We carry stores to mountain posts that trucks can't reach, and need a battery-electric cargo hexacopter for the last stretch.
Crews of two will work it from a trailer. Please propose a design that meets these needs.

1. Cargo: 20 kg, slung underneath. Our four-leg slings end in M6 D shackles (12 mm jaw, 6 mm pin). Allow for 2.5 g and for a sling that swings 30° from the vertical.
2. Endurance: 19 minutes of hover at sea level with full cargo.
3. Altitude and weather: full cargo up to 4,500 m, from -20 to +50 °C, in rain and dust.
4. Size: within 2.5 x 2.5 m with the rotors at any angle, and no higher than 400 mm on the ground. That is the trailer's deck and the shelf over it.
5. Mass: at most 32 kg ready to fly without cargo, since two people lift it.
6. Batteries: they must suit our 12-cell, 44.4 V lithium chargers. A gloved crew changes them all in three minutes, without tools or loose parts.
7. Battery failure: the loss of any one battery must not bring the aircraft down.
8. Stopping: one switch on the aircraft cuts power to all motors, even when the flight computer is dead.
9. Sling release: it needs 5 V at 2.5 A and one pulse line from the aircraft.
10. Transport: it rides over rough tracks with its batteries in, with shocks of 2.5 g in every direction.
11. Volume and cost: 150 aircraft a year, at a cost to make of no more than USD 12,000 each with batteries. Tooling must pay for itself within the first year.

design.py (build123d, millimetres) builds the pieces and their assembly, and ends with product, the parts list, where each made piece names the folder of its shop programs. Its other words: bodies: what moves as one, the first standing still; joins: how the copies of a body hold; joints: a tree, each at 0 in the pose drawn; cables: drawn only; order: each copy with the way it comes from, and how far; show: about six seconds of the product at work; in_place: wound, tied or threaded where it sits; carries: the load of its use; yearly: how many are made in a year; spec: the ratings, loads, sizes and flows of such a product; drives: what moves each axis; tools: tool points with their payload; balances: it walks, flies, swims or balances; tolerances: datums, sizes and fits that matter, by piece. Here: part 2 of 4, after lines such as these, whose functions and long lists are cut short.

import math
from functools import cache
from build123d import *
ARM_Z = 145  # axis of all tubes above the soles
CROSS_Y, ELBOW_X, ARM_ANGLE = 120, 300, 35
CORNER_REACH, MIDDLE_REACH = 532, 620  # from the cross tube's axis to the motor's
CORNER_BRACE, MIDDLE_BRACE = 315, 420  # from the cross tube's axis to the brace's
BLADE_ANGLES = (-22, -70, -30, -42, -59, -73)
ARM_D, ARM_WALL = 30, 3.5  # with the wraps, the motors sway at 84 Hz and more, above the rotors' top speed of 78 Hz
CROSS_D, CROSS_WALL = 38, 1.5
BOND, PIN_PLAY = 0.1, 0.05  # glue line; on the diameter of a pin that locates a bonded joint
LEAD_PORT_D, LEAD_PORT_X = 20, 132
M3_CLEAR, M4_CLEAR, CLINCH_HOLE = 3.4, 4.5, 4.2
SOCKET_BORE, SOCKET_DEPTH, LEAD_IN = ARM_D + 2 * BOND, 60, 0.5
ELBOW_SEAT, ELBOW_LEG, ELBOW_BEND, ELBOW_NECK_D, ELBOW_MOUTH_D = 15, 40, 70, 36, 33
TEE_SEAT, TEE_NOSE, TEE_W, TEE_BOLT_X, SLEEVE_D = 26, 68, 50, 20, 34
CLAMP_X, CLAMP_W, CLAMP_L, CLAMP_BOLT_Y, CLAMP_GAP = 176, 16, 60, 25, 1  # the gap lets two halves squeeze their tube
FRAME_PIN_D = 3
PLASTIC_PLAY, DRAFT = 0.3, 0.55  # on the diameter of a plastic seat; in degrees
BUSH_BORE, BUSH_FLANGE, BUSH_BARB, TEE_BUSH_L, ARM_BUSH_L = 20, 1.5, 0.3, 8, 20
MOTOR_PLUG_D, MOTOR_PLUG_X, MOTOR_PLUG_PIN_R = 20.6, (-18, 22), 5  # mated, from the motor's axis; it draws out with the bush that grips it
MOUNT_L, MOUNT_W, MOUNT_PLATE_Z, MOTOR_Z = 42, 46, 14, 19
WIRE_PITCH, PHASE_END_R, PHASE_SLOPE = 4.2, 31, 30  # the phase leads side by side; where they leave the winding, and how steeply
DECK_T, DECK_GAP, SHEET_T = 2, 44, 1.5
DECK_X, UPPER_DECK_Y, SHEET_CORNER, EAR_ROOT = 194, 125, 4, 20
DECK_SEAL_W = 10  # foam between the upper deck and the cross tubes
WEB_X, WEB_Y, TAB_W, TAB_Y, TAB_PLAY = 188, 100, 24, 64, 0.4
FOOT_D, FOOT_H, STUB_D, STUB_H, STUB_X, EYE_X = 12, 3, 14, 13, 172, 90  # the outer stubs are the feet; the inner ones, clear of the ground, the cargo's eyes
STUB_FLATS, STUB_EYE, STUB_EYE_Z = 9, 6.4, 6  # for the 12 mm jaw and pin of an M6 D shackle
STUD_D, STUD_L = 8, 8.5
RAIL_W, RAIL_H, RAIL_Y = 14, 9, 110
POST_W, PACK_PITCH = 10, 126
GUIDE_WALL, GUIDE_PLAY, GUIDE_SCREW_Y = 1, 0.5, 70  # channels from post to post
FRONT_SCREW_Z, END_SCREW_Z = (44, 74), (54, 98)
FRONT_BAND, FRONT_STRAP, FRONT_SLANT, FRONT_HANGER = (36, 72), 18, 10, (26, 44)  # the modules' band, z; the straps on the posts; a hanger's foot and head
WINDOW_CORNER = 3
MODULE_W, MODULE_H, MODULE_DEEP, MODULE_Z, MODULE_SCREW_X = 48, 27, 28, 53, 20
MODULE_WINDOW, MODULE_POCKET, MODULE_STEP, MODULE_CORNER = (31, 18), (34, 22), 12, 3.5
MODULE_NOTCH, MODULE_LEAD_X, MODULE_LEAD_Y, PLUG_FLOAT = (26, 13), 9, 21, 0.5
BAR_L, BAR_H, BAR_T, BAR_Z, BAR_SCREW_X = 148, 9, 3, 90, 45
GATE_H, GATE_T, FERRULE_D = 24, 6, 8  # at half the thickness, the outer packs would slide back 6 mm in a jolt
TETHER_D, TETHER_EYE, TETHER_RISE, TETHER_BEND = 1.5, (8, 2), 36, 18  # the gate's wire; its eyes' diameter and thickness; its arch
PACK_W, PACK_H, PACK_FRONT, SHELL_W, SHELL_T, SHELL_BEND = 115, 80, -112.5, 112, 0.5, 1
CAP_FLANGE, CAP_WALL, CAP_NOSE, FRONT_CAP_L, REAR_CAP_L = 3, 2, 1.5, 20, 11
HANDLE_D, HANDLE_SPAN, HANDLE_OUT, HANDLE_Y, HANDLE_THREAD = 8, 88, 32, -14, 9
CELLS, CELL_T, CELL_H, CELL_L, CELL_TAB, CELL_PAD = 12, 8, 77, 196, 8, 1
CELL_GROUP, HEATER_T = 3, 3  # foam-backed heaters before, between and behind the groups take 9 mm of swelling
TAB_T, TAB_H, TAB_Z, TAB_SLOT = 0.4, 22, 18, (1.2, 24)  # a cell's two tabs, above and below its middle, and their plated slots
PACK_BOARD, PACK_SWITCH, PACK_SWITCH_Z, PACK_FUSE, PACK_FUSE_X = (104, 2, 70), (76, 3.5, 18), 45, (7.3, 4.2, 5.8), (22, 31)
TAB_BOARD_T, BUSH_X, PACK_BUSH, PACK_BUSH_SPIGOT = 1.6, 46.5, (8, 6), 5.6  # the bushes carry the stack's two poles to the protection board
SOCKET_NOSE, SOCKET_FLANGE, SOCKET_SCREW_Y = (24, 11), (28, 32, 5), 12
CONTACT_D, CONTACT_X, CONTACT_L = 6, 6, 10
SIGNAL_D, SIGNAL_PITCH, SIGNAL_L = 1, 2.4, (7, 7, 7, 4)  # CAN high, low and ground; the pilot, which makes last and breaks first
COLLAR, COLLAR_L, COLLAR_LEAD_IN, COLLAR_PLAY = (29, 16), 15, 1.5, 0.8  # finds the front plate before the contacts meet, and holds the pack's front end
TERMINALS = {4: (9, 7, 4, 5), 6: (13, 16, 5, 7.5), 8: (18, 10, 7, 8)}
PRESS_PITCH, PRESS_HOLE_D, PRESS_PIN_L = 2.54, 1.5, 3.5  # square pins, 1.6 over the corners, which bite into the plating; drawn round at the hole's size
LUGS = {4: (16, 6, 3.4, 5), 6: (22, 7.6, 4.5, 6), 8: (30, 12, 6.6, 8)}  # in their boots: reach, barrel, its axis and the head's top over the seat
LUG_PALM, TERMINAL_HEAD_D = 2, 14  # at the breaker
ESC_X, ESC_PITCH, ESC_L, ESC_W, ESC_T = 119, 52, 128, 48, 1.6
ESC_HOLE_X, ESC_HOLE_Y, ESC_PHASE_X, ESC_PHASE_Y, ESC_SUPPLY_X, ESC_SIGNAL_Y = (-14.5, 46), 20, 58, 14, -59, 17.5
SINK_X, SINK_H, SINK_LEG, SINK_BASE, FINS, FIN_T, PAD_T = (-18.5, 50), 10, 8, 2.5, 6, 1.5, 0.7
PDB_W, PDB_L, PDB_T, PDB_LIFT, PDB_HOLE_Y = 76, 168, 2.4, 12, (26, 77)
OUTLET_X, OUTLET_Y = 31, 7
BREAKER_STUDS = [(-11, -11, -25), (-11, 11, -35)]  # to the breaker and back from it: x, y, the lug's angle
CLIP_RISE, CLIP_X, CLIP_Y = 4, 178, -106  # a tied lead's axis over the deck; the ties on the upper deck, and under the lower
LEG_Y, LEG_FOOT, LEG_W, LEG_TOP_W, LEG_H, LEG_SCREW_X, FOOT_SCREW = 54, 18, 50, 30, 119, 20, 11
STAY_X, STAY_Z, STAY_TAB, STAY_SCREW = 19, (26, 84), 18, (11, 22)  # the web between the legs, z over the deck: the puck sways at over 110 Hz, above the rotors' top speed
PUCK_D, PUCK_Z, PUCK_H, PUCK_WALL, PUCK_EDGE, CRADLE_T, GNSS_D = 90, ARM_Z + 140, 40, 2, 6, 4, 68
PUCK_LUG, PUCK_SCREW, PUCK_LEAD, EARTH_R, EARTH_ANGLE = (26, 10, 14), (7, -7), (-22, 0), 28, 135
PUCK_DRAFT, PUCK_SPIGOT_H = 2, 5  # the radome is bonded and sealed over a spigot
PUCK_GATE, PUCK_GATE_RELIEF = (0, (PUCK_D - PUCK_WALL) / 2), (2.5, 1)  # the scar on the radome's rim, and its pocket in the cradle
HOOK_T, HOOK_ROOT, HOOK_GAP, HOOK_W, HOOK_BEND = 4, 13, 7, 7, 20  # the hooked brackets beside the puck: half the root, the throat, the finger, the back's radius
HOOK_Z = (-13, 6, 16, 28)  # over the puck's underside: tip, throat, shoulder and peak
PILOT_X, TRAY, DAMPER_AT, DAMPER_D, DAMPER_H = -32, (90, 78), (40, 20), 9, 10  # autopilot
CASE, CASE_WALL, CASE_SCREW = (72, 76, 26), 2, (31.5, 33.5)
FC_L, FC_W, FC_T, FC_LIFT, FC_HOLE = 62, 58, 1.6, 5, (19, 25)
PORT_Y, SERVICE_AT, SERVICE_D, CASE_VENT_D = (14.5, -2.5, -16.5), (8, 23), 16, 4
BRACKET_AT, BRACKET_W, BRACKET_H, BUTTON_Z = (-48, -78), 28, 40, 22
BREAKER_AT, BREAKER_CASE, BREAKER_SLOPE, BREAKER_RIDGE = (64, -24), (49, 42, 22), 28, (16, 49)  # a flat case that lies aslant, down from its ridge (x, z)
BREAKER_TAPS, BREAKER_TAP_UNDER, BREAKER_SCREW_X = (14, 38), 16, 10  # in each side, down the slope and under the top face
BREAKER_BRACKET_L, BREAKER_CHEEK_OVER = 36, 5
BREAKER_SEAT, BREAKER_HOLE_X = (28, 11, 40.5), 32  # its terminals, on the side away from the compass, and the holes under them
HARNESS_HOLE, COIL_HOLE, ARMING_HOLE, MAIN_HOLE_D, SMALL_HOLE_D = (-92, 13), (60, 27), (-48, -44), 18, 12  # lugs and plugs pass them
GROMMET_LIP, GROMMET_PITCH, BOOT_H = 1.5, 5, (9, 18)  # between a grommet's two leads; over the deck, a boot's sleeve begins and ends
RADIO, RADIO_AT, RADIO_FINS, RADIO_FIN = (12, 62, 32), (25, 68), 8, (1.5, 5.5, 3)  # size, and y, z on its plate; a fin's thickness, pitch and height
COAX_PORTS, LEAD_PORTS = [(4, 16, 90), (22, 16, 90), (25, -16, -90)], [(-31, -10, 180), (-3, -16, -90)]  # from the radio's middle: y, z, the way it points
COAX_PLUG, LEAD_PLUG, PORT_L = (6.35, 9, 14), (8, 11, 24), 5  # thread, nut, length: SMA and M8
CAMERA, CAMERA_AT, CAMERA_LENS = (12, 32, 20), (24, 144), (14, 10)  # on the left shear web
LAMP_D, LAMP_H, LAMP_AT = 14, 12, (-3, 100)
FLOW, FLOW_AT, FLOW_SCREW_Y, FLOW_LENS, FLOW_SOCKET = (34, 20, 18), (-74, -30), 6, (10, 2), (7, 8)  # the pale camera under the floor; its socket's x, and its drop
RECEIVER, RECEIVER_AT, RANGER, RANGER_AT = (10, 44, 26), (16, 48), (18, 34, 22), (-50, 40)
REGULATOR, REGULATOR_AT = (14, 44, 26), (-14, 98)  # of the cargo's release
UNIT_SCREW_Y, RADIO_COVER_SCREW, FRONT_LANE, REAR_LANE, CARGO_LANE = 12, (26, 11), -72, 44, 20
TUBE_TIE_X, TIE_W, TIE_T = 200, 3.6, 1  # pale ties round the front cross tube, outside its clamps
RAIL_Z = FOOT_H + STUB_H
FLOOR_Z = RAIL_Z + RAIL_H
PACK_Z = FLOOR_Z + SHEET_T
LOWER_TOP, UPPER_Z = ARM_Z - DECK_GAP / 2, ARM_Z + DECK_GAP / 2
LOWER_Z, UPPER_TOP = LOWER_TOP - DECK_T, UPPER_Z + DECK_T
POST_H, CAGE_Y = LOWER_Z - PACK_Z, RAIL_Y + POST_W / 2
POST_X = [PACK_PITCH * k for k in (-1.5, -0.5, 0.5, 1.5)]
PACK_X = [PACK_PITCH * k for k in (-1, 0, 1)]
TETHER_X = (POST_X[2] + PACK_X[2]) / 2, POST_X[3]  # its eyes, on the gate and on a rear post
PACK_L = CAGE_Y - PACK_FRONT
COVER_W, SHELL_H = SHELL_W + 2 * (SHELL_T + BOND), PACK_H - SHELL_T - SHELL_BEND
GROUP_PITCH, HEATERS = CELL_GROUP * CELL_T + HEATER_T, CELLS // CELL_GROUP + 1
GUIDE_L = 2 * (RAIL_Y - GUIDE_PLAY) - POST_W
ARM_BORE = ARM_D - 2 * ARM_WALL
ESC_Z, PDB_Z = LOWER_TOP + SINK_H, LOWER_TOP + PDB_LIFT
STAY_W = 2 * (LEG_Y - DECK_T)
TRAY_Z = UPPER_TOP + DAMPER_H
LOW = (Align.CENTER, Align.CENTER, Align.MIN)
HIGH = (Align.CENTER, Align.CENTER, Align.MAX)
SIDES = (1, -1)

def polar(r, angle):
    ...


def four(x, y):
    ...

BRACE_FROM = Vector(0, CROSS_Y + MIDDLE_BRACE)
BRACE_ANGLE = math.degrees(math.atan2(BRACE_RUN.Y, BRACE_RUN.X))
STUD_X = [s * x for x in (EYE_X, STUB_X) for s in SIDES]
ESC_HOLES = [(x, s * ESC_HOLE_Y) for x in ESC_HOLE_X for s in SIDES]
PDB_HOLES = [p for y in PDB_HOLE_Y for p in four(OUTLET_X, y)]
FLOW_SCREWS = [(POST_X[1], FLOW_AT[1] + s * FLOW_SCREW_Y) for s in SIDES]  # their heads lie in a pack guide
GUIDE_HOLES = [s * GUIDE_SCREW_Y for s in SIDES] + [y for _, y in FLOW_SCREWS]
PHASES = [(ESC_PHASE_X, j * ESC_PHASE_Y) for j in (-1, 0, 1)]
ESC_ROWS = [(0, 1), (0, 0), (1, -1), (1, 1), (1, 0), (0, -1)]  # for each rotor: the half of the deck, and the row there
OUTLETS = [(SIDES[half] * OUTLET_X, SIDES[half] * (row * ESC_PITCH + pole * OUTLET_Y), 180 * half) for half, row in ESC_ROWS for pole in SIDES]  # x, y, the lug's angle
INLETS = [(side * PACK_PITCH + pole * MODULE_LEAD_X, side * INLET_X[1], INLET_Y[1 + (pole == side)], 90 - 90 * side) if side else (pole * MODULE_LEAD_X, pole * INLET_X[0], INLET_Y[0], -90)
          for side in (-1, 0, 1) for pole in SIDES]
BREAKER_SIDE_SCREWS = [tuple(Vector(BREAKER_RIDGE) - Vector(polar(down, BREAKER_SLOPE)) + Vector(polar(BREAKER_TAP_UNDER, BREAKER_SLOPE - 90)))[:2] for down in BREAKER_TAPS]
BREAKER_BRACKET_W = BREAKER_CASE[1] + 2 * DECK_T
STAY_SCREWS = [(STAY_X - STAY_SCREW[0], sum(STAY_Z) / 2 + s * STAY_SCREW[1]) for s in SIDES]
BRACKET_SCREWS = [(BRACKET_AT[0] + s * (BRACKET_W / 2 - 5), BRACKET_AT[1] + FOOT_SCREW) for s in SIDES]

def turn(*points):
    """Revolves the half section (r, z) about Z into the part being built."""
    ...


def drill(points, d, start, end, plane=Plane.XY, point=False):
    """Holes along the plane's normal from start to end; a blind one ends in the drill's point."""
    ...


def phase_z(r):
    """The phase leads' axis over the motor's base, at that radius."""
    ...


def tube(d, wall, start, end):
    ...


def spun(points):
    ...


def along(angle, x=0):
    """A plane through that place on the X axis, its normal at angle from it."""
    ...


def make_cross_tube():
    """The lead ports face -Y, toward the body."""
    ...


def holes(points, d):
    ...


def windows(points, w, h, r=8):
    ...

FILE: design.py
@cache
def make_front_plate():
    """X is the aircraft's x, Y its z: a band for the modules, with a strap on each post, a bridge for the upper bar, and a hanger at each end."""
    (low, high), bridge, (inner, outer), strap = FRONT_BAND, BAR_Z + BAR_H, POST_X[2:], FRONT_STRAP / 2
    arch = lambda x, way: [(x + way * FRONT_SLANT, low), (x, FLOOR_Z)][::-way]
    with BuildPart() as plate:
        with BuildSketch() as outline:
            half = [*arch(inner - strap, -1), *arch(inner + strap, 1), *arch(outer - strap, -1), (DECK_X, FLOOR_Z), (DECK_X, LOWER_Z - 1),
                    (DECK_X - FRONT_HANGER[1], LOWER_Z - 1), (DECK_X - FRONT_HANGER[0], high), (BAR_L / 2 + FRONT_SLANT, high), (BAR_L / 2, bridge)]
            Polygon(*half, *[(-x, z) for x, z in half[::-1]], align=None)
            fillet(outline.vertices(), WINDOW_CORNER)
            windows([(0, (high + BAR_Z - BAR_H) / 2)], 2 * (inner - strap), BAR_Z - BAR_H - high, WINDOW_CORNER)
            holes([(x, z) for x in POST_X for z in FRONT_SCREW_Z], M4_CLEAR)
            holes([(x + s * MODULE_SCREW_X, MODULE_Z) for x in PACK_X for s in SIDES], M3_CLEAR)
            holes([(s * BAR_SCREW_X, BAR_Z) for s in SIDES], CLINCH_HOLE)
            windows([(x, MODULE_Z) for x in PACK_X], COLLAR[0] + COLLAR_PLAY, COLLAR[1] + COLLAR_PLAY, 2)
        extrude(amount=SHEET_T)
    return plate.part


@cache
def make_tie_bar():
    with BuildPart() as bar:
        with BuildSketch():
            RectangleRounded(BAR_L, BAR_H, 2)
            holes([(s * BAR_SCREW_X, 0) for s in SIDES], M3_CLEAR)
        extrude(amount=BAR_T)
    return bar.part


@cache
def make_pack_gate():
    with BuildPart() as gate:
        with BuildSketch():
            SlotOverall(2 * PACK_PITCH + GATE_H, GATE_H)
            holes([(x, 0) for x in PACK_X + POST_X[1:3]], FERRULE_D)
        extrude(amount=GATE_T)
        drill([(TETHER_X[0], 0)], 4, 0, GATE_T)
    return gate.part


@cache
def make_gate_tether():
    """A coated wire that keeps the gate with the cage. It arches from the gate's eye, at the origin, to the post's; Z up."""
    (d, thick), span = TETHER_EYE, TETHER_X[1] - TETHER_X[0]
    with BuildPart() as tether:
        with BuildLine(Plane.XZ) as path:
            FilletPolyline((0, 0), (0, TETHER_RISE), (span, TETHER_RISE), (span, 0), radius=TETHER_BEND)
        with BuildSketch():
            Circle(TETHER_D / 2)
        sweep(path=path.line)
        with BuildSketch(Plane.XZ):
            with Locations((0, 0), (span, 0)):
                Circle(d / 2)
        extrude(amount=thick / 2, both=True)
        drill([(0, 0), (span, 0)], M4_CLEAR, thick, -thick, Plane.XZ)
    return tether.part


@cache
def make_cage_post():
    with BuildPart() as post:
        Box(POST_W, POST_W, POST_H, align=LOW)
        for start, way in ((0, 1), (POST_H, -1)):
            drill([(0, 0)], 4, start, start + way * 9)
            drill([(0, 0)], 3.3, start, start + way * 11.5, point=True)
        drill([(0, z - PACK_Z) for z in FRONT_SCREW_Z], 4, POST_W, -POST_W, Plane.XZ)
        drill([(0, z - PACK_Z) for z in END_SCREW_Z], 4, POST_W, -POST_W, Plane.YZ)
    return post.part


@cache
def make_pack_guide():
    with BuildPart() as guide:
        Box(GUIDE_L, POST_W, POST_W, align=LOW)
        with Locations((0, 0, GUIDE_WALL)):
            Box(GUIDE_L, POST_W - 2 * GUIDE_WALL, POST_W, align=LOW, mode=Mode.SUBTRACT)
        drill([(x, 0) for x in GUIDE_HOLES], M3_CLEAR, GUIDE_WALL, 0)
    return guide.part


@cache
def make_cargo_rail():
    with BuildPart() as rail:
        Box(2 * DECK_X, RAIL_W, RAIL_H, align=LOW)
        drill([(x, 0) for x in POST_X], M4_CLEAR, RAIL_H, 0)
        drill([(x, 0) for x in STUD_X], STUD_D, RAIL_H, 0)
        drill([(x, RAIL_H / 2) for x in STUD_X], FRAME_PIN_D + BOND, RAIL_W, -RAIL_W, Plane.XZ)
        drill([(s * BAR_SCREW_X, RAIL_H / 2) for s in SIDES], 3, RAIL_W / 2, RAIL_W / 2 - 7, Plane.XZ)
        drill([(s * BAR_SCREW_X, RAIL_H / 2) for s in SIDES], 2.5, RAIL_W, -RAIL_W, Plane.XZ)
    return rail.part


@cache
def make_stub():
    """A foot. It is bonded into its rail, and pinned across."""
    stud, top = (STUD_D - BOND) / 2, STUB_H + STUD_L
    with BuildPart() as stub:
        turn((0, 0), (STUB_D / 2, 0), (STUB_D / 2, STUB_H), (stud, STUB_H), (stud, top - LEAD_IN), (stud - LEAD_IN, top), (0, top))
        drill([(0, STUB_H + RAIL_H / 2)], FRAME_PIN_D + BOND, STUB_D, -STUB_D, Plane.XZ)
    return stub.part


@cache
def make_cargo_eye():
    """A stub with an eye for the sling. The cross pin bears the load and keeps the eye along the rail, so that its shackle folds aside on landing."""
    with BuildPart() as eye:
        add(make_stub())
        Box(STUB_FLATS, STUB_D + 2, STUB_H + STUD_L, align=LOW, mode=Mode.INTERSECT)
        drill([(0, STUB_EYE_Z)], STUB_EYE, STUB_D, -STUB_D, Plane.YZ)
    return eye.part


@cache
def make_module_case():
    """Z points away from the front plate, Y up. The pack's plug floats between the step and the lid, and drops in with its leads on."""
    with BuildPart() as case:
        with BuildSketch():
            RectangleRounded(MODULE_W, MODULE_H, 2)
            windows([(0, 0)], *MODULE_WINDOW, MODULE_CORNER)
        extrude(amount=MODULE_DEEP)
        with BuildSketch(Plane.XY.offset(MODULE_STEP)):
            RectangleRounded(*MODULE_POCKET, MODULE_CORNER)
        extrude(amount=MODULE_DEEP, mode=Mode.SUBTRACT)
        with Locations((0, MODULE_H / 2, MODULE_DEEP)):
            Box(MODULE_NOTCH[0], MODULE_H, MODULE_NOTCH[1], align=HIGH, mode=Mode.SUBTRACT)
        for start, way in ((0, 1), (MODULE_DEEP, -1)):
            drill([(s * MODULE_SCREW_X, 0) for s in SIDES], 3, start, start + way * 7.5)
            drill([(s * MODULE_SCREW_X, 0) for s in SIDES], 2.5, start, start + way * 9.5, point=True)
    return case.part


@cache
def make_module_lid():
    with BuildPart() as lid:
        with BuildSketch():
            RectangleRounded(MODULE_W, MODULE_H, 2)
            holes([(s * MODULE_SCREW_X, 0) for s in SIDES], M3_CLEAR)
        extrude(amount=SHEET_T)
    return lid.part


# ================================================================ Packs: origin in the middle of the front face's lower edge
def pack_channel(width):
    with BuildPart() as channel:
        with BuildSketch(Plane.XZ):
            with Locations((0, PACK_H)):
                RectangleRounded(width, 2 * PACK_H, SHELL_BEND + SHELL_T)
                RectangleRounded(width - 2 * SHELL_T, 2 * (PACK_H - SHELL_T), SHELL_BEND, mode=Mode.SUBTRACT)
            split(bisect_by=Plane.XZ.offset(-SHELL_H))
        extrude(amount=PACK_L / 2 - CAP_FLANGE, both=True)
    return channel.part


@cache
def make_pack_shell():
    return pack_channel(SHELL_W)


@cache
def make_pack_cover():
    """It laps the shell's sides from top to bottom and is bonded to them: a closed tube, double where the cells press."""
    return pack_channel(COVER_W)


def pack_cap(width, length):
    """A cup that opens toward +Z, with a flange that covers the shell's end."""
    w, h = SHELL_W - 2 * (SHELL_T + BOND), PACK_H - 2 * (SHELL_T + BOND)
    with BuildSketch() as flange:
        RectangleRounded(width, PACK_H, CAP_WALL + 1)
    extrude(flange.sketch, CAP_FLANGE)
    with BuildSketch(Plane.XY.offset(CAP_FLANGE)) as skirt:
        RectangleRounded(w, h, SHELL_BEND)
    extrude(skirt.sketch, length - CAP_FLANGE, taper=DRAFT)
    with BuildSketch(Plane.XY.offset(length)) as hollow:
        RectangleRounded(w - 2 * CAP_WALL, h - 2 * CAP_WALL, 1.2)
    extrude(hollow.sketch, CAP_FLANGE - length, taper=DRAFT, mode=Mode.SUBTRACT)


PLUG_Z, GATE_Z = MODULE_Z - PACK_Z, FRONT_SCREW_Z[1] - PACK_Z
PACK_BOARD_Y = CAP_FLANGE + SOCKET_FLANGE[2]
TAB_BOARD_Y = PACK_BOARD_Y + PACK_BOARD[1] + PACK_BUSH[1]
HEATER_X = [(n - (HEATERS - 1) / 2) * GROUP_PITCH for n in range(HEATERS)]
CELL_X = [x + HEATER_T / 2 + (n + 0.5) * CELL_T for x in HEATER_X[:-1] for n in range(CELL_GROUP)]
SLOT_X = [x - math.copysign(TAB_SLOT[0] - TAB_T, x) / 2 for x in CELL_X]  # each tab lies against the outer wall of its slot
SIGNALS = [(0, (n - (len(SIGNAL_L) - 1) / 2) * SIGNAL_PITCH) for n in range(len(SIGNAL_L))]


@cache
def make_pack_front_cap():
    """The widest part of the pack: it runs between the guides."""
    middle = PACK_H / 2 - PLUG_Z
    with BuildPart() as cap:
        pack_cap(PACK_W, FRONT_CAP_L)
        chamfer(cap.faces().sort_by(Axis.Z)[0].edges(), CAP_NOSE)
        with BuildSketch():
            with Locations((0, middle)):
                RectangleRounded(*COLLAR, 2.5)
        extrude(amount=-COLLAR_L, taper=DRAFT)
        chamfer(cap.faces().sort_by(Axis.Z)[0].edges(), COLLAR_LEAD_IN)
        with BuildSketch(Plane.XY.offset(CAP_FLANGE)):
            with Locations((0, middle)):
                Rectangle(*(size + PLASTIC_PLAY for size in SOCKET_NOSE))
        extrude(amount=-CAP_FLANGE - COLLAR_L - 1, taper=-DRAFT, mode=Mode.SUBTRACT)
        drill([(0, middle + s * SOCKET_SCREW_Y) for s in SIDES], M3_CLEAR, 0, CAP_FLANGE)
        with Locations(*[(x, y, CAP_FLANGE) for x, y in four(46, 28)]):  # the protection board is bonded on these
            Cone(1.5, 1.4, SOCKET_FLANGE[2], align=LOW)
    return cap.part


@cache
def make_pack_rear_cap():
    with BuildPart() as cap:
        pack_cap(COVER_W, REAR_CAP_L)
        with Locations((0, GATE_Z - PACK_H / 2, CAP_FLANGE)):
            Cone(5, 4.8, REAR_CAP_L - CAP_FLANGE, align=LOW)
        with Locations((0, GATE_Z - PACK_H / 2)):  # for the heat-set insert
            Cone(2.52, 2.4, REAR_CAP_L - CAP_WALL, align=LOW, mode=Mode.SUBTRACT)
        drill([(s * HANDLE_SPAN / 2, HANDLE_Y) for s in SIDES], M4_CLEAR, 0, CAP_FLANGE)
    return cap.part


@cache
def make_pack_handle():
    x, z = HANDLE_SPAN / 2, HANDLE_OUT - HANDLE_D / 2
    with BuildPart() as handle:
        with BuildLine(Plane.XZ) as path:
            FilletPolyline((x, 0), (x, z), (-x, z), (-x, 0), radius=1.5 * HANDLE_D)
        with BuildSketch():
            with Locations((x, 0)):
                Circle(HANDLE_D / 2)
        sweep(path=path.line)
        drill([(s * x, 0) for s in SIDES], 4, 0, HANDLE_THREAD)
    return handle.part


@cache
def make_pack_socket():
    """On the pack, its contacts sunk in the nose. Z points into the pack, from the cap's outer face."""
    with BuildPart() as socket:
        with Locations((0, 0, CAP_FLANGE)):
            Box(*SOCKET_FLANGE, align=LOW)
            Box(*SOCKET_NOSE, CAP_FLANGE + COLLAR_L, align=HIGH)
        drill([(s * CONTACT_X, 0) for s in SIDES], CONTACT_D + BOND, -COLLAR_L, CONTACT_L + 1 - COLLAR_L)
        drill(SIGNALS, SIGNAL_D + BOND, -COLLAR_L, max(SIGNAL_L) + 1 - COLLAR_L)
        drill([(0, s * SOCKET_SCREW_Y) for s in SIDES], 3, CAP_FLANGE, PACK_BOARD_Y)
    return socket.part


@cache
def make_pack_plug():
    """In a side module, in that case's coordinates; its moulded neck fills the notch."""
    w, h = (size - 2 * PLUG_FLOAT for size in MODULE_POCKET)
    with BuildPart() as plug:
        with BuildSketch(Plane.XY.offset(MODULE_STEP)):
            RectangleRounded(w, h, MODULE_CORNER)
        extrude(amount=MODULE_DEEP - MODULE_STEP - PLUG_FLOAT)
        with Locations((0, MODULE_H / 2, MODULE_DEEP - PLUG_FLOAT)):
            Box(MODULE_NOTCH[0] - 2 * PLUG_FLOAT, MODULE_H - h + 2, MODULE_NOTCH[1] - 2 * PLUG_FLOAT, align=HIGH)
        with Locations(*[(s * CONTACT_X, 0, MODULE_STEP) for s in SIDES]):
            Cylinder(CONTACT_D / 2, CONTACT_L, align=HIGH)
        chamfer(plug.edges().group_by(Axis.Z)[0], 1.2)
        for at, length in zip(SIGNALS, SIGNAL_L):
            with Locations((*at, MODULE_STEP)):
                Cylinder(SIGNAL_D / 2, length, align=HIGH)
    return plug.part


@cache
def make_cell():
    with BuildPart() as cell:
        Box(CELL_T, CELL_L, CELL_H, align=(Align.CENTER, Align.MIN, Align.MIN))
        with Locations(*[(0, 0, CELL_H / 2 + s * TAB_Z) for s in SIDES]):
            Box(TAB_T, CELL_TAB, TAB_H, align=(Align.CENTER, Align.MAX, Align.CENTER))
    return cell.part


@cache
def make_tab_board():
    """The tabs pass through it and are soldered on its open face, before the stack goes into its shell. Z points away from the cells, Y up"""
    with BuildPart() as piece:
        with BuildSketch():
            RectangleRounded(*PACK_BOARD[::2], 3)
            with Locations(*[(x, s * TAB_Z) for x in SLOT_X for s in SIDES]):
                SlotOverall(*TAB_SLOT[::-1], rotation=90, mode=Mode.SUBTRACT)
            holes([(s * BUSH_X, 0) for s in SIDES], PACK_BUSH_SPIGOT + 2 * BOND)
        extrude(amount=TAB_BOARD_T)
    return piece.part


@cache
def make_pack_bush():
    """Stands on the tab board's face, z = 0."""
    (d, height), spigot = PACK_BUSH, PACK_BUSH_SPIGOT / 2
    with BuildPart() as bush:
        turn((2, -TAB_BOARD_T), (spigot, -TAB_BOARD_T), (spigot, 0), (d / 2, 0), (d / 2, height), (2, height))
    return bush.part


@cache
def make_protection_board():
    """Placed like the tab board; its switch, balancer and processor are drawn as one block"""
    (w, t, h), (switch_w, switch_t, switch_h) = PACK_BOARD, PACK_SWITCH
    with BuildPart() as piece:
        with BuildSketch():
            RectangleRounded(w, h, 3)
            holes([(s * BUSH_X, 0) for s in SIDES], M4_CLEAR)
        extrude(amount=t)
        with Locations((0, PACK_SWITCH_Z - PACK_H / 2, t)):
            Box(switch_w, switch_h, switch_t, align=(Align.CENTER, Align.MIN, Align.MIN))
    return piece.part


def block(w, d, h, corner=0):
    with BuildPart() as piece:
        Box(w, d, h, align=LOW)
        if corner:
            fillet(piece.edges().filter_by(Axis.Z), corner)
    return piece.part


# ================================================================ Boards and what carries them
def board(length, width, thickness, screws, *heavy):
    """heavy: the places and size of the holes for thick wires and pins."""
    with BuildPart() as piece:
        with BuildSketch():
            RectangleRounded(length, width, 3)
            for points, d in ((screws, 3.2), *heavy):
                holes(points, d)
        extrude(amount=thickness)
    return piece.part


def press_pins(thread, *places):
    count = TERMINALS[thread][2]
    steps = [(n - (count - 1) / 2) * PRESS_PITCH for n in range(count)]
    return [(x + i, y + j) for x, y, *_ in places for i in steps for j in steps]


@cache
def make_speed_controller():
    return board(ESC_L, ESC_W, ESC_T, ESC_HOLES, ([(ESC_SUPPLY_X, s * OUTLET_Y) for s in SIDES], 3.75), (press_pins(4, *PHASES), PRESS_HOLE_D))


@cache
def make_distribution_board():
    pins = press_pins(4, *OUTLETS) + press_pins(6, *[inlet[1:] for inlet in INLETS]) + press_pins(8, *BREAKER_STUDS)
    return board(PDB_W, PDB_L, PDB_T, PDB_HOLES, (pins, PRESS_HOLE_D))


@cache
def make_autopilot_board():
    return board(FC_L, FC_W, FC_T, four(*FC_HOLE))


def sink_section():
    """The extruded section, across (y, z): two legs that stand on the deck, and fins between them."""
    inner, root = ESC_W / 2 - SINK_LEG, SINK_H - PAD_T - SINK_BASE
    fins = [p for k in range(FINS) for y in [2 * inner * (k + 1) / (FINS + 1) - inner]
            for p in ((y - FIN_T / 2, root), (y - FIN_T / 2, 1), (y + FIN_T / 2, 1), (y + FIN_T / 2, root))]
    return [(-ESC_W / 2, 0), (-inner, 0), (-inner, root), *fins, (inner, root), (inner, 0), (ESC_W / 2, 0), (ESC_W / 2, SINK_H), (inner, SINK_H),
            (inner, SINK_H - PAD_T), (-inner, SINK_H - PAD_T), (-inner, SINK_H), (-ESC_W / 2, SINK_H)]


@cache
def make_heat_sink():
    with BuildPart() as sink:
        with BuildSketch(Plane.YZ.offset(SINK_X[0])):
            Polygon(*sink_section(), align=None)
        extrude(amount=SINK_X[1] - SINK_X[0])
        drill(ESC_HOLES, M3_CLEAR, SINK_H, 0)
    return sink.part


@cache
def make_autopilot_tray():
    with BuildPart() as tray:
        with BuildSketch():
            RectangleRounded(*TRAY, SHEET_CORNER)
            holes(four(*DAMPER_AT) + four(*FC_HOLE), M3_CLEAR)
            holes(four(*CASE_SCREW), CLINCH_HOLE)
            holes([(0, 0)], CASE_VENT_D)  # for the barometer and the buzzer
        extrude(amount=DECK_T)
    return tray.part


def case_room():
    with BuildSketch(mode=Mode.PRIVATE) as room:
        Rectangle(CASE[0] - 2 * CASE_WALL, CASE[1] - 2 * CASE_WALL)
        windows(four(CASE_SCREW[0] + 6, CASE_SCREW[1] + 6), 20, 20, 3)
        fillet([v for v in room.vertices() if abs(v.X) > CASE[0] / 2 - CASE_WALL - 0.01 or abs(v.Y) > CASE[1] / 2 - CASE_WALL - 0.01], 3.2)
    return room.sketch


CASE_PORT, PORT_Z = (44, FC_LIFT + FC_T + 6), FC_LIFT + FC_T + 2  # the plugs' opening in each end, width and height; the leads' level


@cache
def make_port_seal():
    """Fills an opening of the case and lifts with it; its slits go down over the leads once these are plugged in. X is the aircraft's y, Y its z"""
    with BuildPart() as seal:
        with BuildSketch():
            Rectangle(*CASE_PORT, align=(Align.CENTER, Align.MIN))
            holes([(y, PORT_Z) for y in PORT_Y], 3)
            with Locations(*[(y, PORT_Z) for y in PORT_Y]):
                Rectangle(0.4, PORT_Z, align=(Align.CENTER, Align.MAX), mode=Mode.SUBTRACT)
        extrude(amount=CASE_WALL)
    return seal.part


@cache
def make_autopilot_case():
    with BuildPart() as case:
        with BuildSketch():
            RectangleRounded(*CASE[:2], SHEET_CORNER)
        extrude(amount=CASE[2])
        chamfer(case.edges().group_by(Axis.Z)[-1], 1)
        extrude(case_room(), CASE[2] - CASE_WALL, dir=(0, 0, 1), mode=Mode.SUBTRACT)
        Box(2 * CASE[0], *CASE_PORT, align=LOW, mode=Mode.SUBTRACT)
        drill([SERVICE_AT], SERVICE_D, CASE[2], 0)
        drill(four(*CASE_SCREW), M3_CLEAR, 0, CASE[2])
    return case.part


# ================================================================ Pedestal and puck
def angle_section(foot, height, width):
    """A sheet of DECK_T bent once: the outer corner on X, the foot toward +Y, the upright toward +Z."""
    with BuildSketch(Plane.YZ) as section:
        Polygon((0, 0), (foot, 0), (foot, DECK_T), (DECK_T, DECK_T), (DECK_T, height), (0, height), align=None)
        fillet([v for v in section.vertices() if v.X == v.Y == DECK_T], DECK_T)
        fillet([v for v in section.vertices() if v.X == v.Y == 0], 2 * DECK_T)
    extrude(section.sketch, width / 2, both=True)

def leg_face():
    """The upright of a pedestal leg, (x, z)."""
    with BuildSketch(mode=Mode.PRIVATE) as face:
        half = [(LEG_W / 2, 0), (LEG_W / 2, 12), (LEG_TOP_W / 2, LEG_H)]
        Polygon(*half, *[(-x, z) for x, z in half[::-1]], align=None)
        fillet(face.vertices().group_by(Axis.Y)[-1], SHEET_CORNER)
        holes([(s * PUCK_SCREW[0], PUCK_Z + PUCK_SCREW[1] - UPPER_TOP) for s in SIDES], M3_CLEAR)
        holes([(s * x, z) for x, z in STAY_SCREWS for s in SIDES], M3_CLEAR)
    return face.sketch


@cache
def make_pedestal_leg():
    with BuildPart() as leg:
        angle_section(LEG_FOOT, LEG_H, LEG_W)
        extrude(Plane.XZ * leg_face(), LEG_FOOT, both=True, mode=Mode.INTERSECT)
        drill([(s * LEG_SCREW_X, FOOT_SCREW) for s in SIDES], M3_CLEAR, DECK_T, 0)
    return leg.part


@cache
def make_pedestal_web():
    """A channel that lies on its back: X from leg to leg, Y up."""
    with BuildPart() as web:
        with BuildSketch(Plane.XZ):
            with Locations((0, STAY_W / 2)):
                RectangleRounded(STAY_W, STAY_W, 2 * DECK_T)
                RectangleRounded(STAY_W - 2 * DECK_T, STAY_W - 2 * DECK_T, DECK_T, mode=Mode.SUBTRACT)
            split(bisect_by=Plane.XZ.offset(-STAY_TAB))
        extrude(amount=(STAY_Z[1] - STAY_Z[0]) / 2, both=True)
        drill([(s * STAY_SCREW[1], STAY_SCREW[0]) for s in SIDES], M3_CLEAR, -STAY_W, STAY_W, Plane.YZ)
    return web.part


def bracket_face():
    with BuildSketch(mode=Mode.PRIVATE) as face:
        Rectangle(BRACKET_W, BRACKET_H, align=(Align.CENTER, Align.MIN))
        fillet(face.vertices().group_by(Axis.Y)[-1], 6)
        holes([(0, BUTTON_Z)], 8.3)
    return face.sketch


@cache
def make_switch_bracket():
    with BuildPart() as bracket:
        angle_section(LEG_FOOT, BRACKET_H, BRACKET_W)
        extrude(Plane.XZ * bracket_face(), LEG_FOOT, both=True, mode=Mode.INTERSECT)
        drill([(x - BRACKET_AT[0], FOOT_SCREW) for x, _ in BRACKET_SCREWS], M3_CLEAR, DECK_T, 0)
    return bracket.part


@cache
def make_puck_hook():
    """A hooked bracket on a leg's head: it guards the radome, and takes the cord of the ground cover. X is the aircraft's x, Y its z over the puck's underside."""
    (tip, throat, shoulder, peak), inner = HOOK_Z, HOOK_ROOT + HOOK_GAP
    outer = inner + HOOK_W
    with BuildPart() as hook:
        with BuildSketch() as outline:
            Polygon((-HOOK_ROOT, tip), (HOOK_ROOT, tip), (HOOK_ROOT, throat), (inner, throat), (inner, tip), (outer, tip), (outer, shoulder), (0, peak), (0, throat), (-HOOK_ROOT, 0), align=None)
            corners = [v for v in outline.vertices() if (v.X, v.Y) != (outer, shoulder)]
            fillet(corners, WINDOW_CORNER)
            fillet(outline.vertices().sort_by_distance((outer, shoulder))[0], HOOK_BEND)
            holes([(s * PUCK_SCREW[0], PUCK_SCREW[1]) for s in SIDES], M3_CLEAR)
        extrude(amount=HOOK_T)
    return hook.part


@cache
def make_puck_cradle():
    """A disc with a lug under each side, between the legs."""
    cheek, (width, thick, drop), spigot = LEG_Y - DECK_T, PUCK_LUG, PUCK_D / 2 - PUCK_WALL - PLASTIC_PLAY
    with BuildPart() as cradle:
        Cylinder(PUCK_D / 2, CRADLE_T, align=LOW)
        Box(width, 2 * cheek, CRADLE_T, align=LOW)
        with Locations(*[(0, s * (cheek - thick / 2)) for s in SIDES]):
            Box(width, thick, drop, align=HIGH)
        for s in SIDES:
            drill([(x * PUCK_SCREW[0], PUCK_SCREW[1]) for x in SIDES], 4, s * cheek, s * (cheek - thick), Plane.XZ)
        with BuildSketch(Plane.XY.offset(CRADLE_T)):
            Circle(spigot)
            Circle(spigot - PUCK_WALL, mode=Mode.SUBTRACT)
        extrude(amount=PUCK_SPIGOT_H)
        drill([PUCK_LEAD, polar(EARTH_R, EARTH_ANGLE)], 8, CRADLE_T, 0)
        drill([PUCK_GATE], PUCK_GATE_RELIEF[0], CRADLE_T, CRADLE_T - PUCK_GATE_RELIEF[1])
    return cradle.part


def radome_body(wall=0):
    """Its outside, or the room within a wall."""
    r, height = PUCK_D / 2 - wall, PUCK_H - CRADLE_T - wall
    with BuildPart(mode=Mode.PRIVATE) as body:
        Cone(r, r - height * math.tan(math.radians(PUCK_DRAFT)), height, align=LOW)
        fillet(body.edges().sort_by(Axis.Z)[-1], PUCK_EDGE - wall)
    return body.part


@cache
def make_radome():
    with BuildPart() as radome:
        add(radome_body())
        add(radome_body(PUCK_WALL), mode=Mode.SUBTRACT)
    return radome.part


def breaker_cheek():
    """(x, z); its top edge follows the breaker's slope, and ends over the upper screw."""
    (x, z), slope, half = BREAKER_SIDE_SCREWS[0], math.tan(math.radians(BREAKER_SLOPE)), BREAKER_BRACKET_L / 2
    top = lambda at: (at, z + (at - x) * slope + BREAKER_CHEEK_OVER * math.hypot(1, slope))
    with BuildSketch(mode=Mode.PRIVATE) as cheek:
        Polygon((-half, 0), (half, 0), (half, z + BREAKER_CHEEK_OVER), (x - BREAKER_CHEEK_OVER * math.tan(math.radians(BREAKER_SLOPE / 2)), z + BREAKER_CHEEK_OVER), top(-half), align=None)
        fillet([v for v in cheek.vertices() if v.Y > 0], WINDOW_CORNER)
        holes(BREAKER_SIDE_SCREWS, M3_CLEAR)
    return cheek.sketch


@cache
def make_breaker_bracket():
    """A channel whose cheeks hold the breaker aslant, so that rain runs off away from its terminals."""
    width = BREAKER_BRACKET_W
    with BuildPart() as bracket:
        with BuildSketch(Plane.YZ):
            with Locations((0, width)):
                RectangleRounded(width, 2 * width, 2 * DECK_T)
                RectangleRounded(width - 2 * DECK_T, 2 * (width - DECK_T), DECK_T, mode=Mode.SUBTRACT)
        extrude(amount=BREAKER_BRACKET_L, both=True)
        extrude(Plane.XZ * breaker_cheek(), width, both=True, mode=Mode.INTERSECT)
        drill([(s * BREAKER_SCREW_X, 0) for s in SIDES], M4_CLEAR, DECK_T, 0)
    return bracket.part


# ================================================================ Bought units
@cache
def make_breaker():
    (length, width, thick), (seat, across, level) = BREAKER_CASE, BREAKER_SEAT
    with BuildPart() as breaker:
        with BuildSketch(Plane.XZ):
            with Locations(Location(BREAKER_RIDGE, BREAKER_SLOPE)):
                RectangleRounded(length, thick, 3, align=Align.MAX)
            with Locations((seat, level)):
                RectangleRounded(seat - BREAKER_RIDGE[0] + 4, TERMINALS[8][0] + 1, 2, align=(Align.MAX, Align.CENTER))
        extrude(amount=width / 2, both=True)
        for s in SIDES:
            drill(BREAKER_SIDE_SCREWS, 3, s * width / 2, s * (width / 2 - 8), Plane.XZ)
        drill([(s * across, level) for s in SIDES], 8, seat, seat - TERMINALS[8][3] - 1.5, Plane.YZ)
    return breaker.part


@cache
def terminal(thread):
    """Stands on its board's face, z = 0."""
    side, height, _, engaged = TERMINALS[thread]
    with BuildPart() as piece:
        Box(side, side, height, align=LOW)
        with Locations(*press_pins(thread, (0, 0))):
            Cylinder(PRESS_HOLE_D / 2, PRESS_PIN_L, align=HIGH)
        drill([(0, 0)], thread, height, height - engaged - 1.5)
    return piece.part


@cache
def lug(thread):
    """A ring lug on its seat, z = 0, its barrel along X; its screw and its boot are drawn as part of it"""
    (side, _, _, engaged), (reach, barrel, rise, head) = TERMINALS[thread], LUGS[thread]
    with BuildPart() as piece:
        turn((0, -engaged), (thread / 2, -engaged), (thread / 2, 0), (side / 2, 0), (side / 2, head - 1), (side / 2 - 1, head), (0, head))
        with BuildSketch(Plane.YZ):
            with Locations((0, rise)):
                Circle(barrel / 2)
        extrude(amount=reach)
    return piece.part


@cache
def make_terminal_lug():
    """The breaker's lug in its boot, without its screw."""
    side, head = TERMINALS[8][0], LUGS[8][3]
    with BuildPart() as piece:
        add(lug(8))
        drill([(0, 0)], 8.4, head, -side)
        drill([(0, 0)], TERMINAL_HEAD_D + 0.4, 2 * head, LUG_PALM)
    return piece.part


@cache
def make_terminal_screw():
    r, top = TERMINAL_HEAD_D / 2, LUGS[8][3] - LUG_PALM
    with BuildPart() as piece:
        turn((0, -LUG_PALM - TERMINALS[8][3]), (4, -LUG_PALM - TERMINALS[8][3]), (4, 0), (r, 0), (r, top - 1), (r - 1, top), (0, top))
    return piece.part


def unit(size, cover_screws=()):
    """A cased module for an end plate: Z away from the plate, two M3 in its back."""
    with BuildPart() as piece:
        with BuildSketch():
            RectangleRounded(size[1], size[2], 3)
        extrude(amount=size[0])
        chamfer(piece.edges().group_by(Axis.Z)[-1], 1)
        drill([(s * UNIT_SCREW_Y, 0) for s in SIDES], 3, 0, 7)
        if cover_screws:
            drill(cover_screws, 3, size[0], size[0] - 7)
    return piece.part


def radio_port(y, z, angle):
    """A socket's place in the radio's own coordinates, its Z pointing out of the case."""
    return Pos(y, -z, RADIO[0] / 2) * Location(along(-angle))


@cache
def make_telemetry_radio():
    """Finned on its lid, with three SMA and two M8 sockets round its edge."""
    thick, pitch, height = RADIO_FIN
    with BuildPart() as radio:
        add(unit(RADIO, four(*RADIO_COVER_SCREW)))
        with Locations((0, 0, RADIO[0])), GridLocations(pitch, 1, RADIO_FINS, 1):
            Box(thick, RADIO[2] - 4, height, align=LOW)
        for ports, (thread, *_) in ((COAX_PORTS, COAX_PLUG), (LEAD_PORTS, LEAD_PLUG)):
            with Locations(*[radio_port(*p) for p in ports]):
                Cylinder(thread / 2, PORT_L, align=LOW)
    return radio.part


def round_plug(thread, nut, length):
    """Its coupling nut stands on z = 0, its crimp sleeve over it."""
    with BuildPart() as plug:
        turn((thread / 2, 0), (nut / 2, 0), (nut / 2, PORT_L + 2), (0.35 * nut, PORT_L + 3), (0.28 * nut, length), (0, length), (0, PORT_L + 1), (thread / 2, PORT_L + 1))
    return plug.part


@cache
def make_pilot_camera():
    (d, length), face = CAMERA_LENS, CAMERA[0]
    with BuildPart() as camera:
        add(unit(CAMERA))
        turn((0, face), (d / 2 - 1, face), (d / 2 - 1, face + length / 2), (d / 2, face + length / 2), (d / 2, face + length), (d / 2 - 1.5, face + length), (0, face + length - 1))
    return camera.part


@cache
def make_navigation_lamp():
    with BuildPart() as lamp:
        Cylinder(LAMP_D / 2, LAMP_H, align=LOW)
        fillet(lamp.edges().sort_by(Axis.Z)[-1], LAMP_D / 3)
        drill([(0, 0)], 3, 0, 7)
    return lamp.part


@cache
def make_flow_camera():
    """Hangs from z = 0, its lens down."""
    with BuildPart() as camera:
        with BuildSketch():
            RectangleRounded(*FLOW[:2], 2)
        extrude(amount=-FLOW[2])
        with Locations((0, 0, -FLOW[2])):
            Cylinder(FLOW_LENS[0] / 2, FLOW_LENS[1], align=HIGH)
        drill([(x - FLOW_AT[0], y - FLOW_AT[1]) for x, y in FLOW_SCREWS], 3, 0, -7.5)
        drill([(FLOW_SOCKET[0], -FLOW_SOCKET[1])], 4, FLOW[1] / 2, FLOW[1] / 2 - 8, Plane.XZ)
    return camera.part


@cache
def make_arming_switch():
    with BuildPart() as switch:
        turn((0, -19), (3, -19), (3, -8), (4, -8), (4, 0), (5.5, 0), (5.5, 1.5), (3.5, 2), (3.5, 4), (0, 4))
    return switch.part


def grommet_body(hole):
    r, lip = hole / 2, GROMMET_LIP
    turn((0, -lip), (r + lip, -lip), (r + lip, 0), (r, 0), (r, DECK_T), (r + lip, DECK_T), (r + lip, DECK_T + lip), (0, DECK_T + lip))


def grommet(hole, lead_d, *across):
    """It grips each lead in a hole of its own; drawn as stretched."""
    with BuildPart() as piece:
        grommet_body(hole)
        drill([(0, y) for y in across], lead_d, -hole, hole)
    return piece.part


@cache
def make_main_grommet():
    """Its sleeve is stretched over the barrel of the lug above, and sheds the rain; drawn as it leans."""
    bore, lean = LUGS[8][1], BREAKER_SEAT[0] + LUGS[8][2] - BREAKER_HOLE_X
    with BuildPart() as piece:
        grommet_body(MAIN_HOLE_D)
        drill([(0, 0)], bore, -MAIN_HOLE_D, MAIN_HOLE_D)
        for d, mode in ((bore + 2 * GROMMET_LIP, Mode.ADD), (bore, Mode.SUBTRACT)):
            with BuildSketch(Plane.XY.offset(DECK_T + GROMMET_LIP)) as root:
                Circle(d / 2)
            extrude(root.sketch, math.hypot(lean, BOOT_H[0] - GROMMET_LIP), dir=(lean, 0, BOOT_H[0] - GROMMET_LIP), mode=mode)
            with Locations((lean, 0, DECK_T + BOOT_H[0])):
                Cylinder(d / 2, BOOT_H[1] - BOOT_H[0], align=LOW, mode=mode)
    return piece.part


@cache
def make_port_grommet():
    """As it lies in the cross tube's curved wall."""
    with BuildPart() as piece:
        tube(CROSS_D + 3, CROSS_WALL + 3, -LEAD_PORT_D, LEAD_PORT_D)
        with BuildSketch(Plane.XZ):
            Circle(LEAD_PORT_D / 2 + 1.5)
            Circle(LEAD_PORT_D / 2 - 2, mode=Mode.SUBTRACT)
        extrude(amount=CROSS_D, mode=Mode.INTERSECT)
        add(Pos(-LEAD_PORT_X, 0, 0) * make_cross_tube(), mode=Mode.SUBTRACT)
    return piece.part


@cache
def make_service_cap():
    with BuildPart() as cap:
        r = SERVICE_D / 2
        turn((0, CASE_WALL), (r - 1.5, CASE_WALL), (r - 1.5, -2), (r, -2), (r + 0.6, 0), (r, 0), (r, CASE_WALL), (r + 1.5, CASE_WALL), (r + 1.5, CASE_WALL + 1.2), (0, CASE_WALL + 1.2))
    return cap.part


@cache
def make_deck_seal():
    """As squeezed on a cross tube's crown, from the tee to a clamp; X from the tube's middle."""
    start, end = TEE_W / 2 + 1, CLAMP_X - CLAMP_W / 2 - 1
    with BuildPart() as seal:
        with BuildSketch(Plane.YZ.offset(start)):
            Rectangle(DECK_SEAL_W, DECK_GAP / 2, align=(Align.CENTER, Align.MIN))
            Circle(CROSS_D / 2, mode=Mode.SUBTRACT)
        extrude(amount=end - start)
    return seal.part


def cable_bush(length):
    r = ARM_BORE / 2
    barbs = [p for z in (1 - length, 4 - length) for p in ((r, z), (r + BUSH_BARB, z + 2), (r, z + 2))]
    return spun([(BUSH_BORE / 2, -length), (r, -length), *barbs, (r, 0), (ARM_D / 2, 0), (ARM_D / 2, BUSH_FLANGE), (BUSH_BORE / 2, BUSH_FLANGE)])


def cable_tie(d, rise=CLIP_RISE):
    """On its adhesive mount; the lead runs along X."""
    with BuildPart() as tie:
        with BuildSketch(Plane.YZ):
            with Locations((0, rise)):
                Circle(d / 2 + 1)
                Rectangle(d, rise, align=(Align.CENTER, Align.MAX))
                Circle(d / 2, mode=Mode.SUBTRACT)
        extrude(amount=1.8, both=True)
        Box(10, 10, 1, align=LOW)
    return tie.part


@cache
def make_tube_tie():
    """Round a cross tube along X, its head underneath."""
    with BuildPart() as tie:
        tube(CROSS_D + 2 * TIE_T, TIE_T, -TIE_W / 2, TIE_W / 2)
        with Locations((0, 0, -CROSS_D / 2)):
            Box(TIE_W + 2 * TIE_T, TIE_W + 2 * TIE_T, TIE_W, align=HIGH)
    return tie.part


@cache
def make_motor_plug():
    """Three poles round its axis X, keyed by its shell."""
    with BuildPart() as plug:
        with BuildSketch(Plane.YZ.offset(MOTOR_PLUG_X[0])):
            Circle(MOTOR_PLUG_D / 2)
        extrude(amount=MOTOR_PLUG_X[1] - MOTOR_PLUG_X[0])
        chamfer(plug.edges().filter_by(GeomType.CIRCLE), 1)
    return plug.part


def spacer(d, thread, length):
    with BuildPart() as piece:
        with BuildSketch():
            RegularPolygon(d / 2, 6, major_radius=False)
            Circle(thread / 2, mode=Mode.SUBTRACT)
        extrude(amount=length)
    return piece.part


@cache
def make_damper():
    with BuildPart() as damper:
        turn((0, 0), (DAMPER_D / 2, 0), (DAMPER_D / 2, 3), (DAMPER_D / 2 - 1, DAMPER_H / 2), (DAMPER_D / 2, DAMPER_H - 3), (DAMPER_D / 2, DAMPER_H), (0, DAMPER_H))
        drill([(0, 0)], 3, 0, 4.7)
        drill([(0, 0)], 3, DAMPER_H, DAMPER_H - 4.7)
    return damper.part


def screw(kind, d, length):
    """The origin is the middle of the face that bears, or of a sunk head's top; the shank points down."""
    with BuildPart() as piece:
        shank = [(0, -length), (0.38 * d, -length), (d / 2, 0.12 * d - length)]
        if kind == "cap":
            head, top = {3: 5.5, 4: 7}[d] / 2, d
            turn(*shank, (d / 2, 0), (head, 0), (head, 0.9 * d), (head - 0.1 * d, d), (0, d))
        elif kind == "button":
            head, top = 0.95 * d, 0.55 * d
            turn(*shank, (d / 2, 0), (head, 0), (head, 0.08 * d), (0.85 * d, 0.24 * d), (0.42 * d, top), (0, top))
        elif kind == "sunk":
            top = 0
            turn(*shank, (d / 2, -0.62 * d), (1.12 * d, 0), (0, 0))
        else:  # captive in a ferrule, which is drawn as part of it
            turn(*shank, (d / 2, -GATE_T), (FERRULE_D / 2, -GATE_T), (FERRULE_D / 2, 0), (1.3 * d, 0), (1.3 * d, 6), (2 * d, 6), (2 * d, 9.5), (0, 9.5))
        if kind != "thumb":
            with BuildSketch(Plane.XY.offset(top)):
                RegularPolygon((0.38 if kind == "cap" else 0.31) * d, 6, major_radius=False)
            extrude(amount=-0.35 * d, mode=Mode.SUBTRACT)
    return piece.part


def lock_nut(d):
    flats, height = {3: (5.5, 4), 4: (7, 5)}[d]
    with BuildPart() as nut:
        with BuildSketch():
            RegularPolygon(flats / 2, 6, major_radius=False)
        extrude(amount=0.8 * d)
        Cylinder(flats / 2 - 0.2, height, align=LOW)
        drill([(0, 0)], d, 0, height)
    return nut.part


def pin(d, length):
    with BuildPart() as piece:
        Cylinder(d / 2, length, align=LOW)
        chamfer(piece.edges().filter_by(GeomType.CIRCLE), 0.1 * d)
    return piece.part


def insert(d, length):
    with BuildPart() as piece:
        turn((d / 2, 0), (d / 2 + 0.5, 0), (d / 2 + 0.5, -length), (d / 2, -length))
    return piece.part


@cache
def make_rubber_foot():
    with BuildPart() as foot:
        turn((0, 0), (FOOT_D / 2, 0), (0.42 * FOOT_D, -FOOT_H), (0, -FOOT_H))
    return foot.part


@cache
def make_clinch_nut():
    with BuildPart() as nut:
        turn((1.5, -0.9), (CLINCH_HOLE / 2, -0.9), (CLINCH_HOLE / 2, 0), (3.15, 0), (3.15, 1.5), (1.5, 1.5))
    return nut.part


@cache
def make_gnss_module():
    with BuildPart() as module:
        Cylinder(GNSS_D / 2, 10, align=LOW)
        Box(40, 40, 18, align=LOW)
    return module.part


# ================================================================ Places
FLIP = Rot(180, 0, 0)
TO_FRONT, TO_REAR = Rot(90, 0, 0), Rot(-90, 0, 0)  # a piece's Z toward -y, toward +y
ALONG_X = Location(Plane.YZ)  # a piece's Z toward +x, its Y up
HALVES = [Rot(0, 0, 0), Rot(0, 0, 180)]
TRIDENTS = [half * Pos(0, CROSS_Y, ARM_Z) for half in HALVES]
ROOTS = [t * Pos(x, 0, 0) * Rot(0, 0, a) for t in TRIDENTS for x, a in ((ELBOW_X, ARM_ANGLE), (0, 90), (-ELBOW_X, 180 - ARM_ANGLE))]
CORNERS, MIDDLES = (0, 2, 3, 5), (1, 4)
BEND_SIDES = (-1, 1, 1) * 2
FITTINGS = [root * FLIP if side > 0 else root for root, side in zip(ROOTS, BEND_SIDES)]
SEATS = (ELBOW_SEAT, TEE_SEAT, ELBOW_SEAT) * 2
TIPS = [root * Pos(reach, 0, 0) for root, reach in zip(ROOTS, (CORNER_REACH, MIDDLE_REACH, CORNER_REACH) * 2)]
MOTORS = [tip * Pos(0, 0, MOTOR_Z) for tip in TIPS]
ROTORS = [Pos(motor.position) * Rot(0, 0, angle) for motor, angle in zip(MOTORS, BLADE_ANGLES)]
BRACES = [half * Pos(0, BRACE_FROM.Y, ARM_Z) * side * Rot(0, 0, BRACE_ANGLE) for half in HALVES for side in (Rot(), Rot(0, 180, 0))]
ESCS = [HALVES[half] * Pos(ESC_X, row * ESC_PITCH, ESC_Z) for half, row in ESC_ROWS]
WRAP_PLACES = [fitting * Pos(at, 0, 0) for fitting, at in zip(FITTINGS, (CORNER_BRACE, MIDDLE_BRACE, CORNER_BRACE) * 2)]
PHASE_POSTS = [esc * Pos(*p, ESC_T) * HALVES[1] for esc in ESCS for p in PHASES]
OUTLET_POSTS = [Pos(x, y, PDB_Z + PDB_T) * Rot(0, 0, angle) for x, y, angle in OUTLETS]
INLET_POSTS = [Pos(x, y, PDB_Z) * Rot(0, 0, angle) * FLIP for _, x, y, angle in INLETS]
BREAKER_POSTS = [Pos(x, y, PDB_Z + PDB_T) for x, y, _ in BREAKER_STUDS]
PHASE_LUGS, OUTLET_LUGS, INLET_LUGS = ([p * Pos(0, 0, TERMINALS[thread][1]) for p in posts] for thread, posts in ((4, PHASE_POSTS), (4, OUTLET_POSTS), (6, INLET_POSTS)))
BREAKER = Pos(*BREAKER_AT, UPPER_TOP)
BREAKER_LUGS = [*[p * Pos(0, 0, TERMINALS[8][1]) * Rot(0, 0, stud[2]) for p, stud in zip(BREAKER_POSTS, BREAKER_STUDS)],
                *[BREAKER * Pos(BREAKER_SEAT[0], s * BREAKER_SEAT[1], BREAKER_SEAT[2]) * Rot(0, 90, 0) for s in SIDES]]
PACKS = [Pos(x, PACK_FRONT, PACK_Z) for x in PACK_X]
TAB_BOARDS = [p * Pos(0, TAB_BOARD_Y + TAB_BOARD_T, PACK_H / 2) * TO_FRONT for p in PACKS]
FRONT = Pos(0, -CAGE_Y, 0) * TO_FRONT
ENDS = [Pos(DECK_X, 0, 0) * ALONG_X, Pos(-DECK_X - SHEET_T, 0, 0) * ALONG_X]
MODULES = [FRONT * Pos(x, MODULE_Z, SHEET_T) for x in PACK_X]
BARS = [FRONT * Pos(0, BAR_Z, SHEET_T), Pos(0, -RAIL_Y - RAIL_W / 2, RAIL_Z + RAIL_H / 2) * TO_FRONT]
UNITS = [ENDS[1] * Pos(*RADIO_AT, 0) * FLIP, ENDS[0] * Pos(*RECEIVER_AT, SHEET_T), ENDS[0] * Pos(*RANGER_AT, SHEET_T), ENDS[0] * Pos(*REGULATOR_AT, SHEET_T)]
COAX_PLUGS, LEAD_PLUGS = ([UNITS[0] * radio_port(*p) for p in ports] for ports in (COAX_PORTS, LEAD_PORTS))
CAMERA_PLACE, LAMP_PLACE = Pos(-WEB_X - DECK_T / 2, 0, 0) * ALONG_X * Pos(*CAMERA_AT, 0) * FLIP, ENDS[1] * Pos(*LAMP_AT, 0) * FLIP
LEGS = [half * Pos(0, LEG_Y - DECK_T, UPPER_TOP) for half in HALVES[::-1]]
PUCK_PINS = [half * Pos(s * PUCK_SCREW[0], -LEG_Y, PUCK_Z + PUCK_SCREW[1]) * TO_FRONT for half in HALVES for s in SIDES]
STAY_PINS = [Pos(x, side * LEG_Y, UPPER_TOP + z) * turned for side, turned in ((-1, TO_FRONT), (1, TO_REAR)) for x, z in STAY_SCREWS]
TRAY_PLACE = Pos(PILOT_X, 0, TRAY_Z)


def world(place, x=0, y=0, z=0):
    return (place * Pos(x, y, z)).position


def way(place, x, y, z):
    return [round(v, 6) for v in world(place, x, y, z) - place.position]


def lead(d, finish, *corners):
    """A cable through corners, each rounded at three diameters."""
    corners = [Vector(c) for c in corners]
    runs = [(b - a).normalized() for a, b in zip(corners, corners[1:])]
    stations = [(corners[0], runs[0])]
    for corner, into, out in zip(corners[1:], runs, runs[1:]):
        angle = math.radians(into.get_angle(out))
        if angle < 0.01:
            continue
        back = max(3.05 * d * math.tan(angle / 2), 1.5)
        middle = corner + (out - into).normalized() * back * math.tan(angle / 4)
        stations += [(corner - into * back, into), *[(middle, (into + out).normalized())] * (angle > 0.9), (corner + out * back, out)]
    stations.append((corners[-1], runs[-1]))
    kept = [s for s, after in zip(stations, stations[1:]) if (after[0] - s[0]).length > 0.8] + stations[-1:]
    return {"d": d, "finish": finish, "through": [["frame", [round(v, 2) for v in at], [round(v, 4) for v in run]] for at, run in kept]}


def barrel(place, thread, out=0):
    """Where a lead leaves its lug, or so far beyond."""
    return world(place, LUGS[thread][0] + out, 0, LUGS[thread][2])


def phase_leads(k, j):
    """Phase j (-1, 0, 1) of rotor k: from its lug through the tubes to the plug in the arm's end; from there out, and up into the winding."""
    wire, aside, root, tip, (half, row) = WIRE_PITCH, 6, ROOTS[k], TIPS[k], ESC_ROWS[k]
    half, own_lug = HALVES[half], PHASE_LUGS[3 * k + 1 + j * (row or 1)]
    if k in MIDDLES:
        side, lane, high = -1, 8 + j * wire, UPPER_Z - 4.5
        run = [(125, lane, high), (aside + j * wire, lane, high), (aside + j * wire, 45, high), (j * wire, 78, ARM_Z + 4), (j * wire, 102, ARM_Z + 4), (aside, 150, ARM_Z + j * wire)]
        start = [barrel(own_lug, 4), barrel(own_lug, 4, 6), *[world(half, *p) for p in run]]
    else:
        side, y, z = BEND_SIDES[k], row * (ESC_PITCH + j * ESC_PHASE_Y), ARM_Z + j * wire
        run = [(LEAD_PORT_X + 17, y, z), (LEAD_PORT_X, y, z), (LEAD_PORT_X, row * (CROSS_Y - aside), z)]
        start = [barrel(own_lug, 4), barrel(own_lug, 4, 3.5), *[world(half, *p) for p in run], world(root, -aside * math.tan(math.radians(ARM_ANGLE / 2)), side * aside, j * wire)]
    y, z = polar(MOTOR_PLUG_PIN_R, 30 + 120 * j)
    y, across = side * y, side * wire * (0, 1, -1)[j + 1]
    inner = [(-90, side * aside, j * wire), (-45, y, z), (MOTOR_PLUG_X[0], y, z)]
    outer = [(MOTOR_PLUG_X[1], y, z), (27.5, y, z), (40.3, across, -10.5), (58, across, -10.5), *[(r, across, MOTOR_Z + phase_z(r)) for r in (58, PHASE_END_R)]]
    return [lead(4, "black rubber", *start, *[world(tip, *p) for p in inner]), lead(4, "black rubber", *[world(tip, *p) for p in outer])]


def pack_lead(x, own_lug):
    """From a side module's plug, under the lower deck, to an inlet of its own."""
    y, end = -CAGE_Y - SHEET_T - MODULE_LEAD_Y, barrel(own_lug, 6)
    return lead(5, "black rubber", (x, y, MODULE_Z + MODULE_H / 2), (x, y, end.Z), *[(x, end.Y, end.Z)] * (abs(x - end.X) > 1), end)
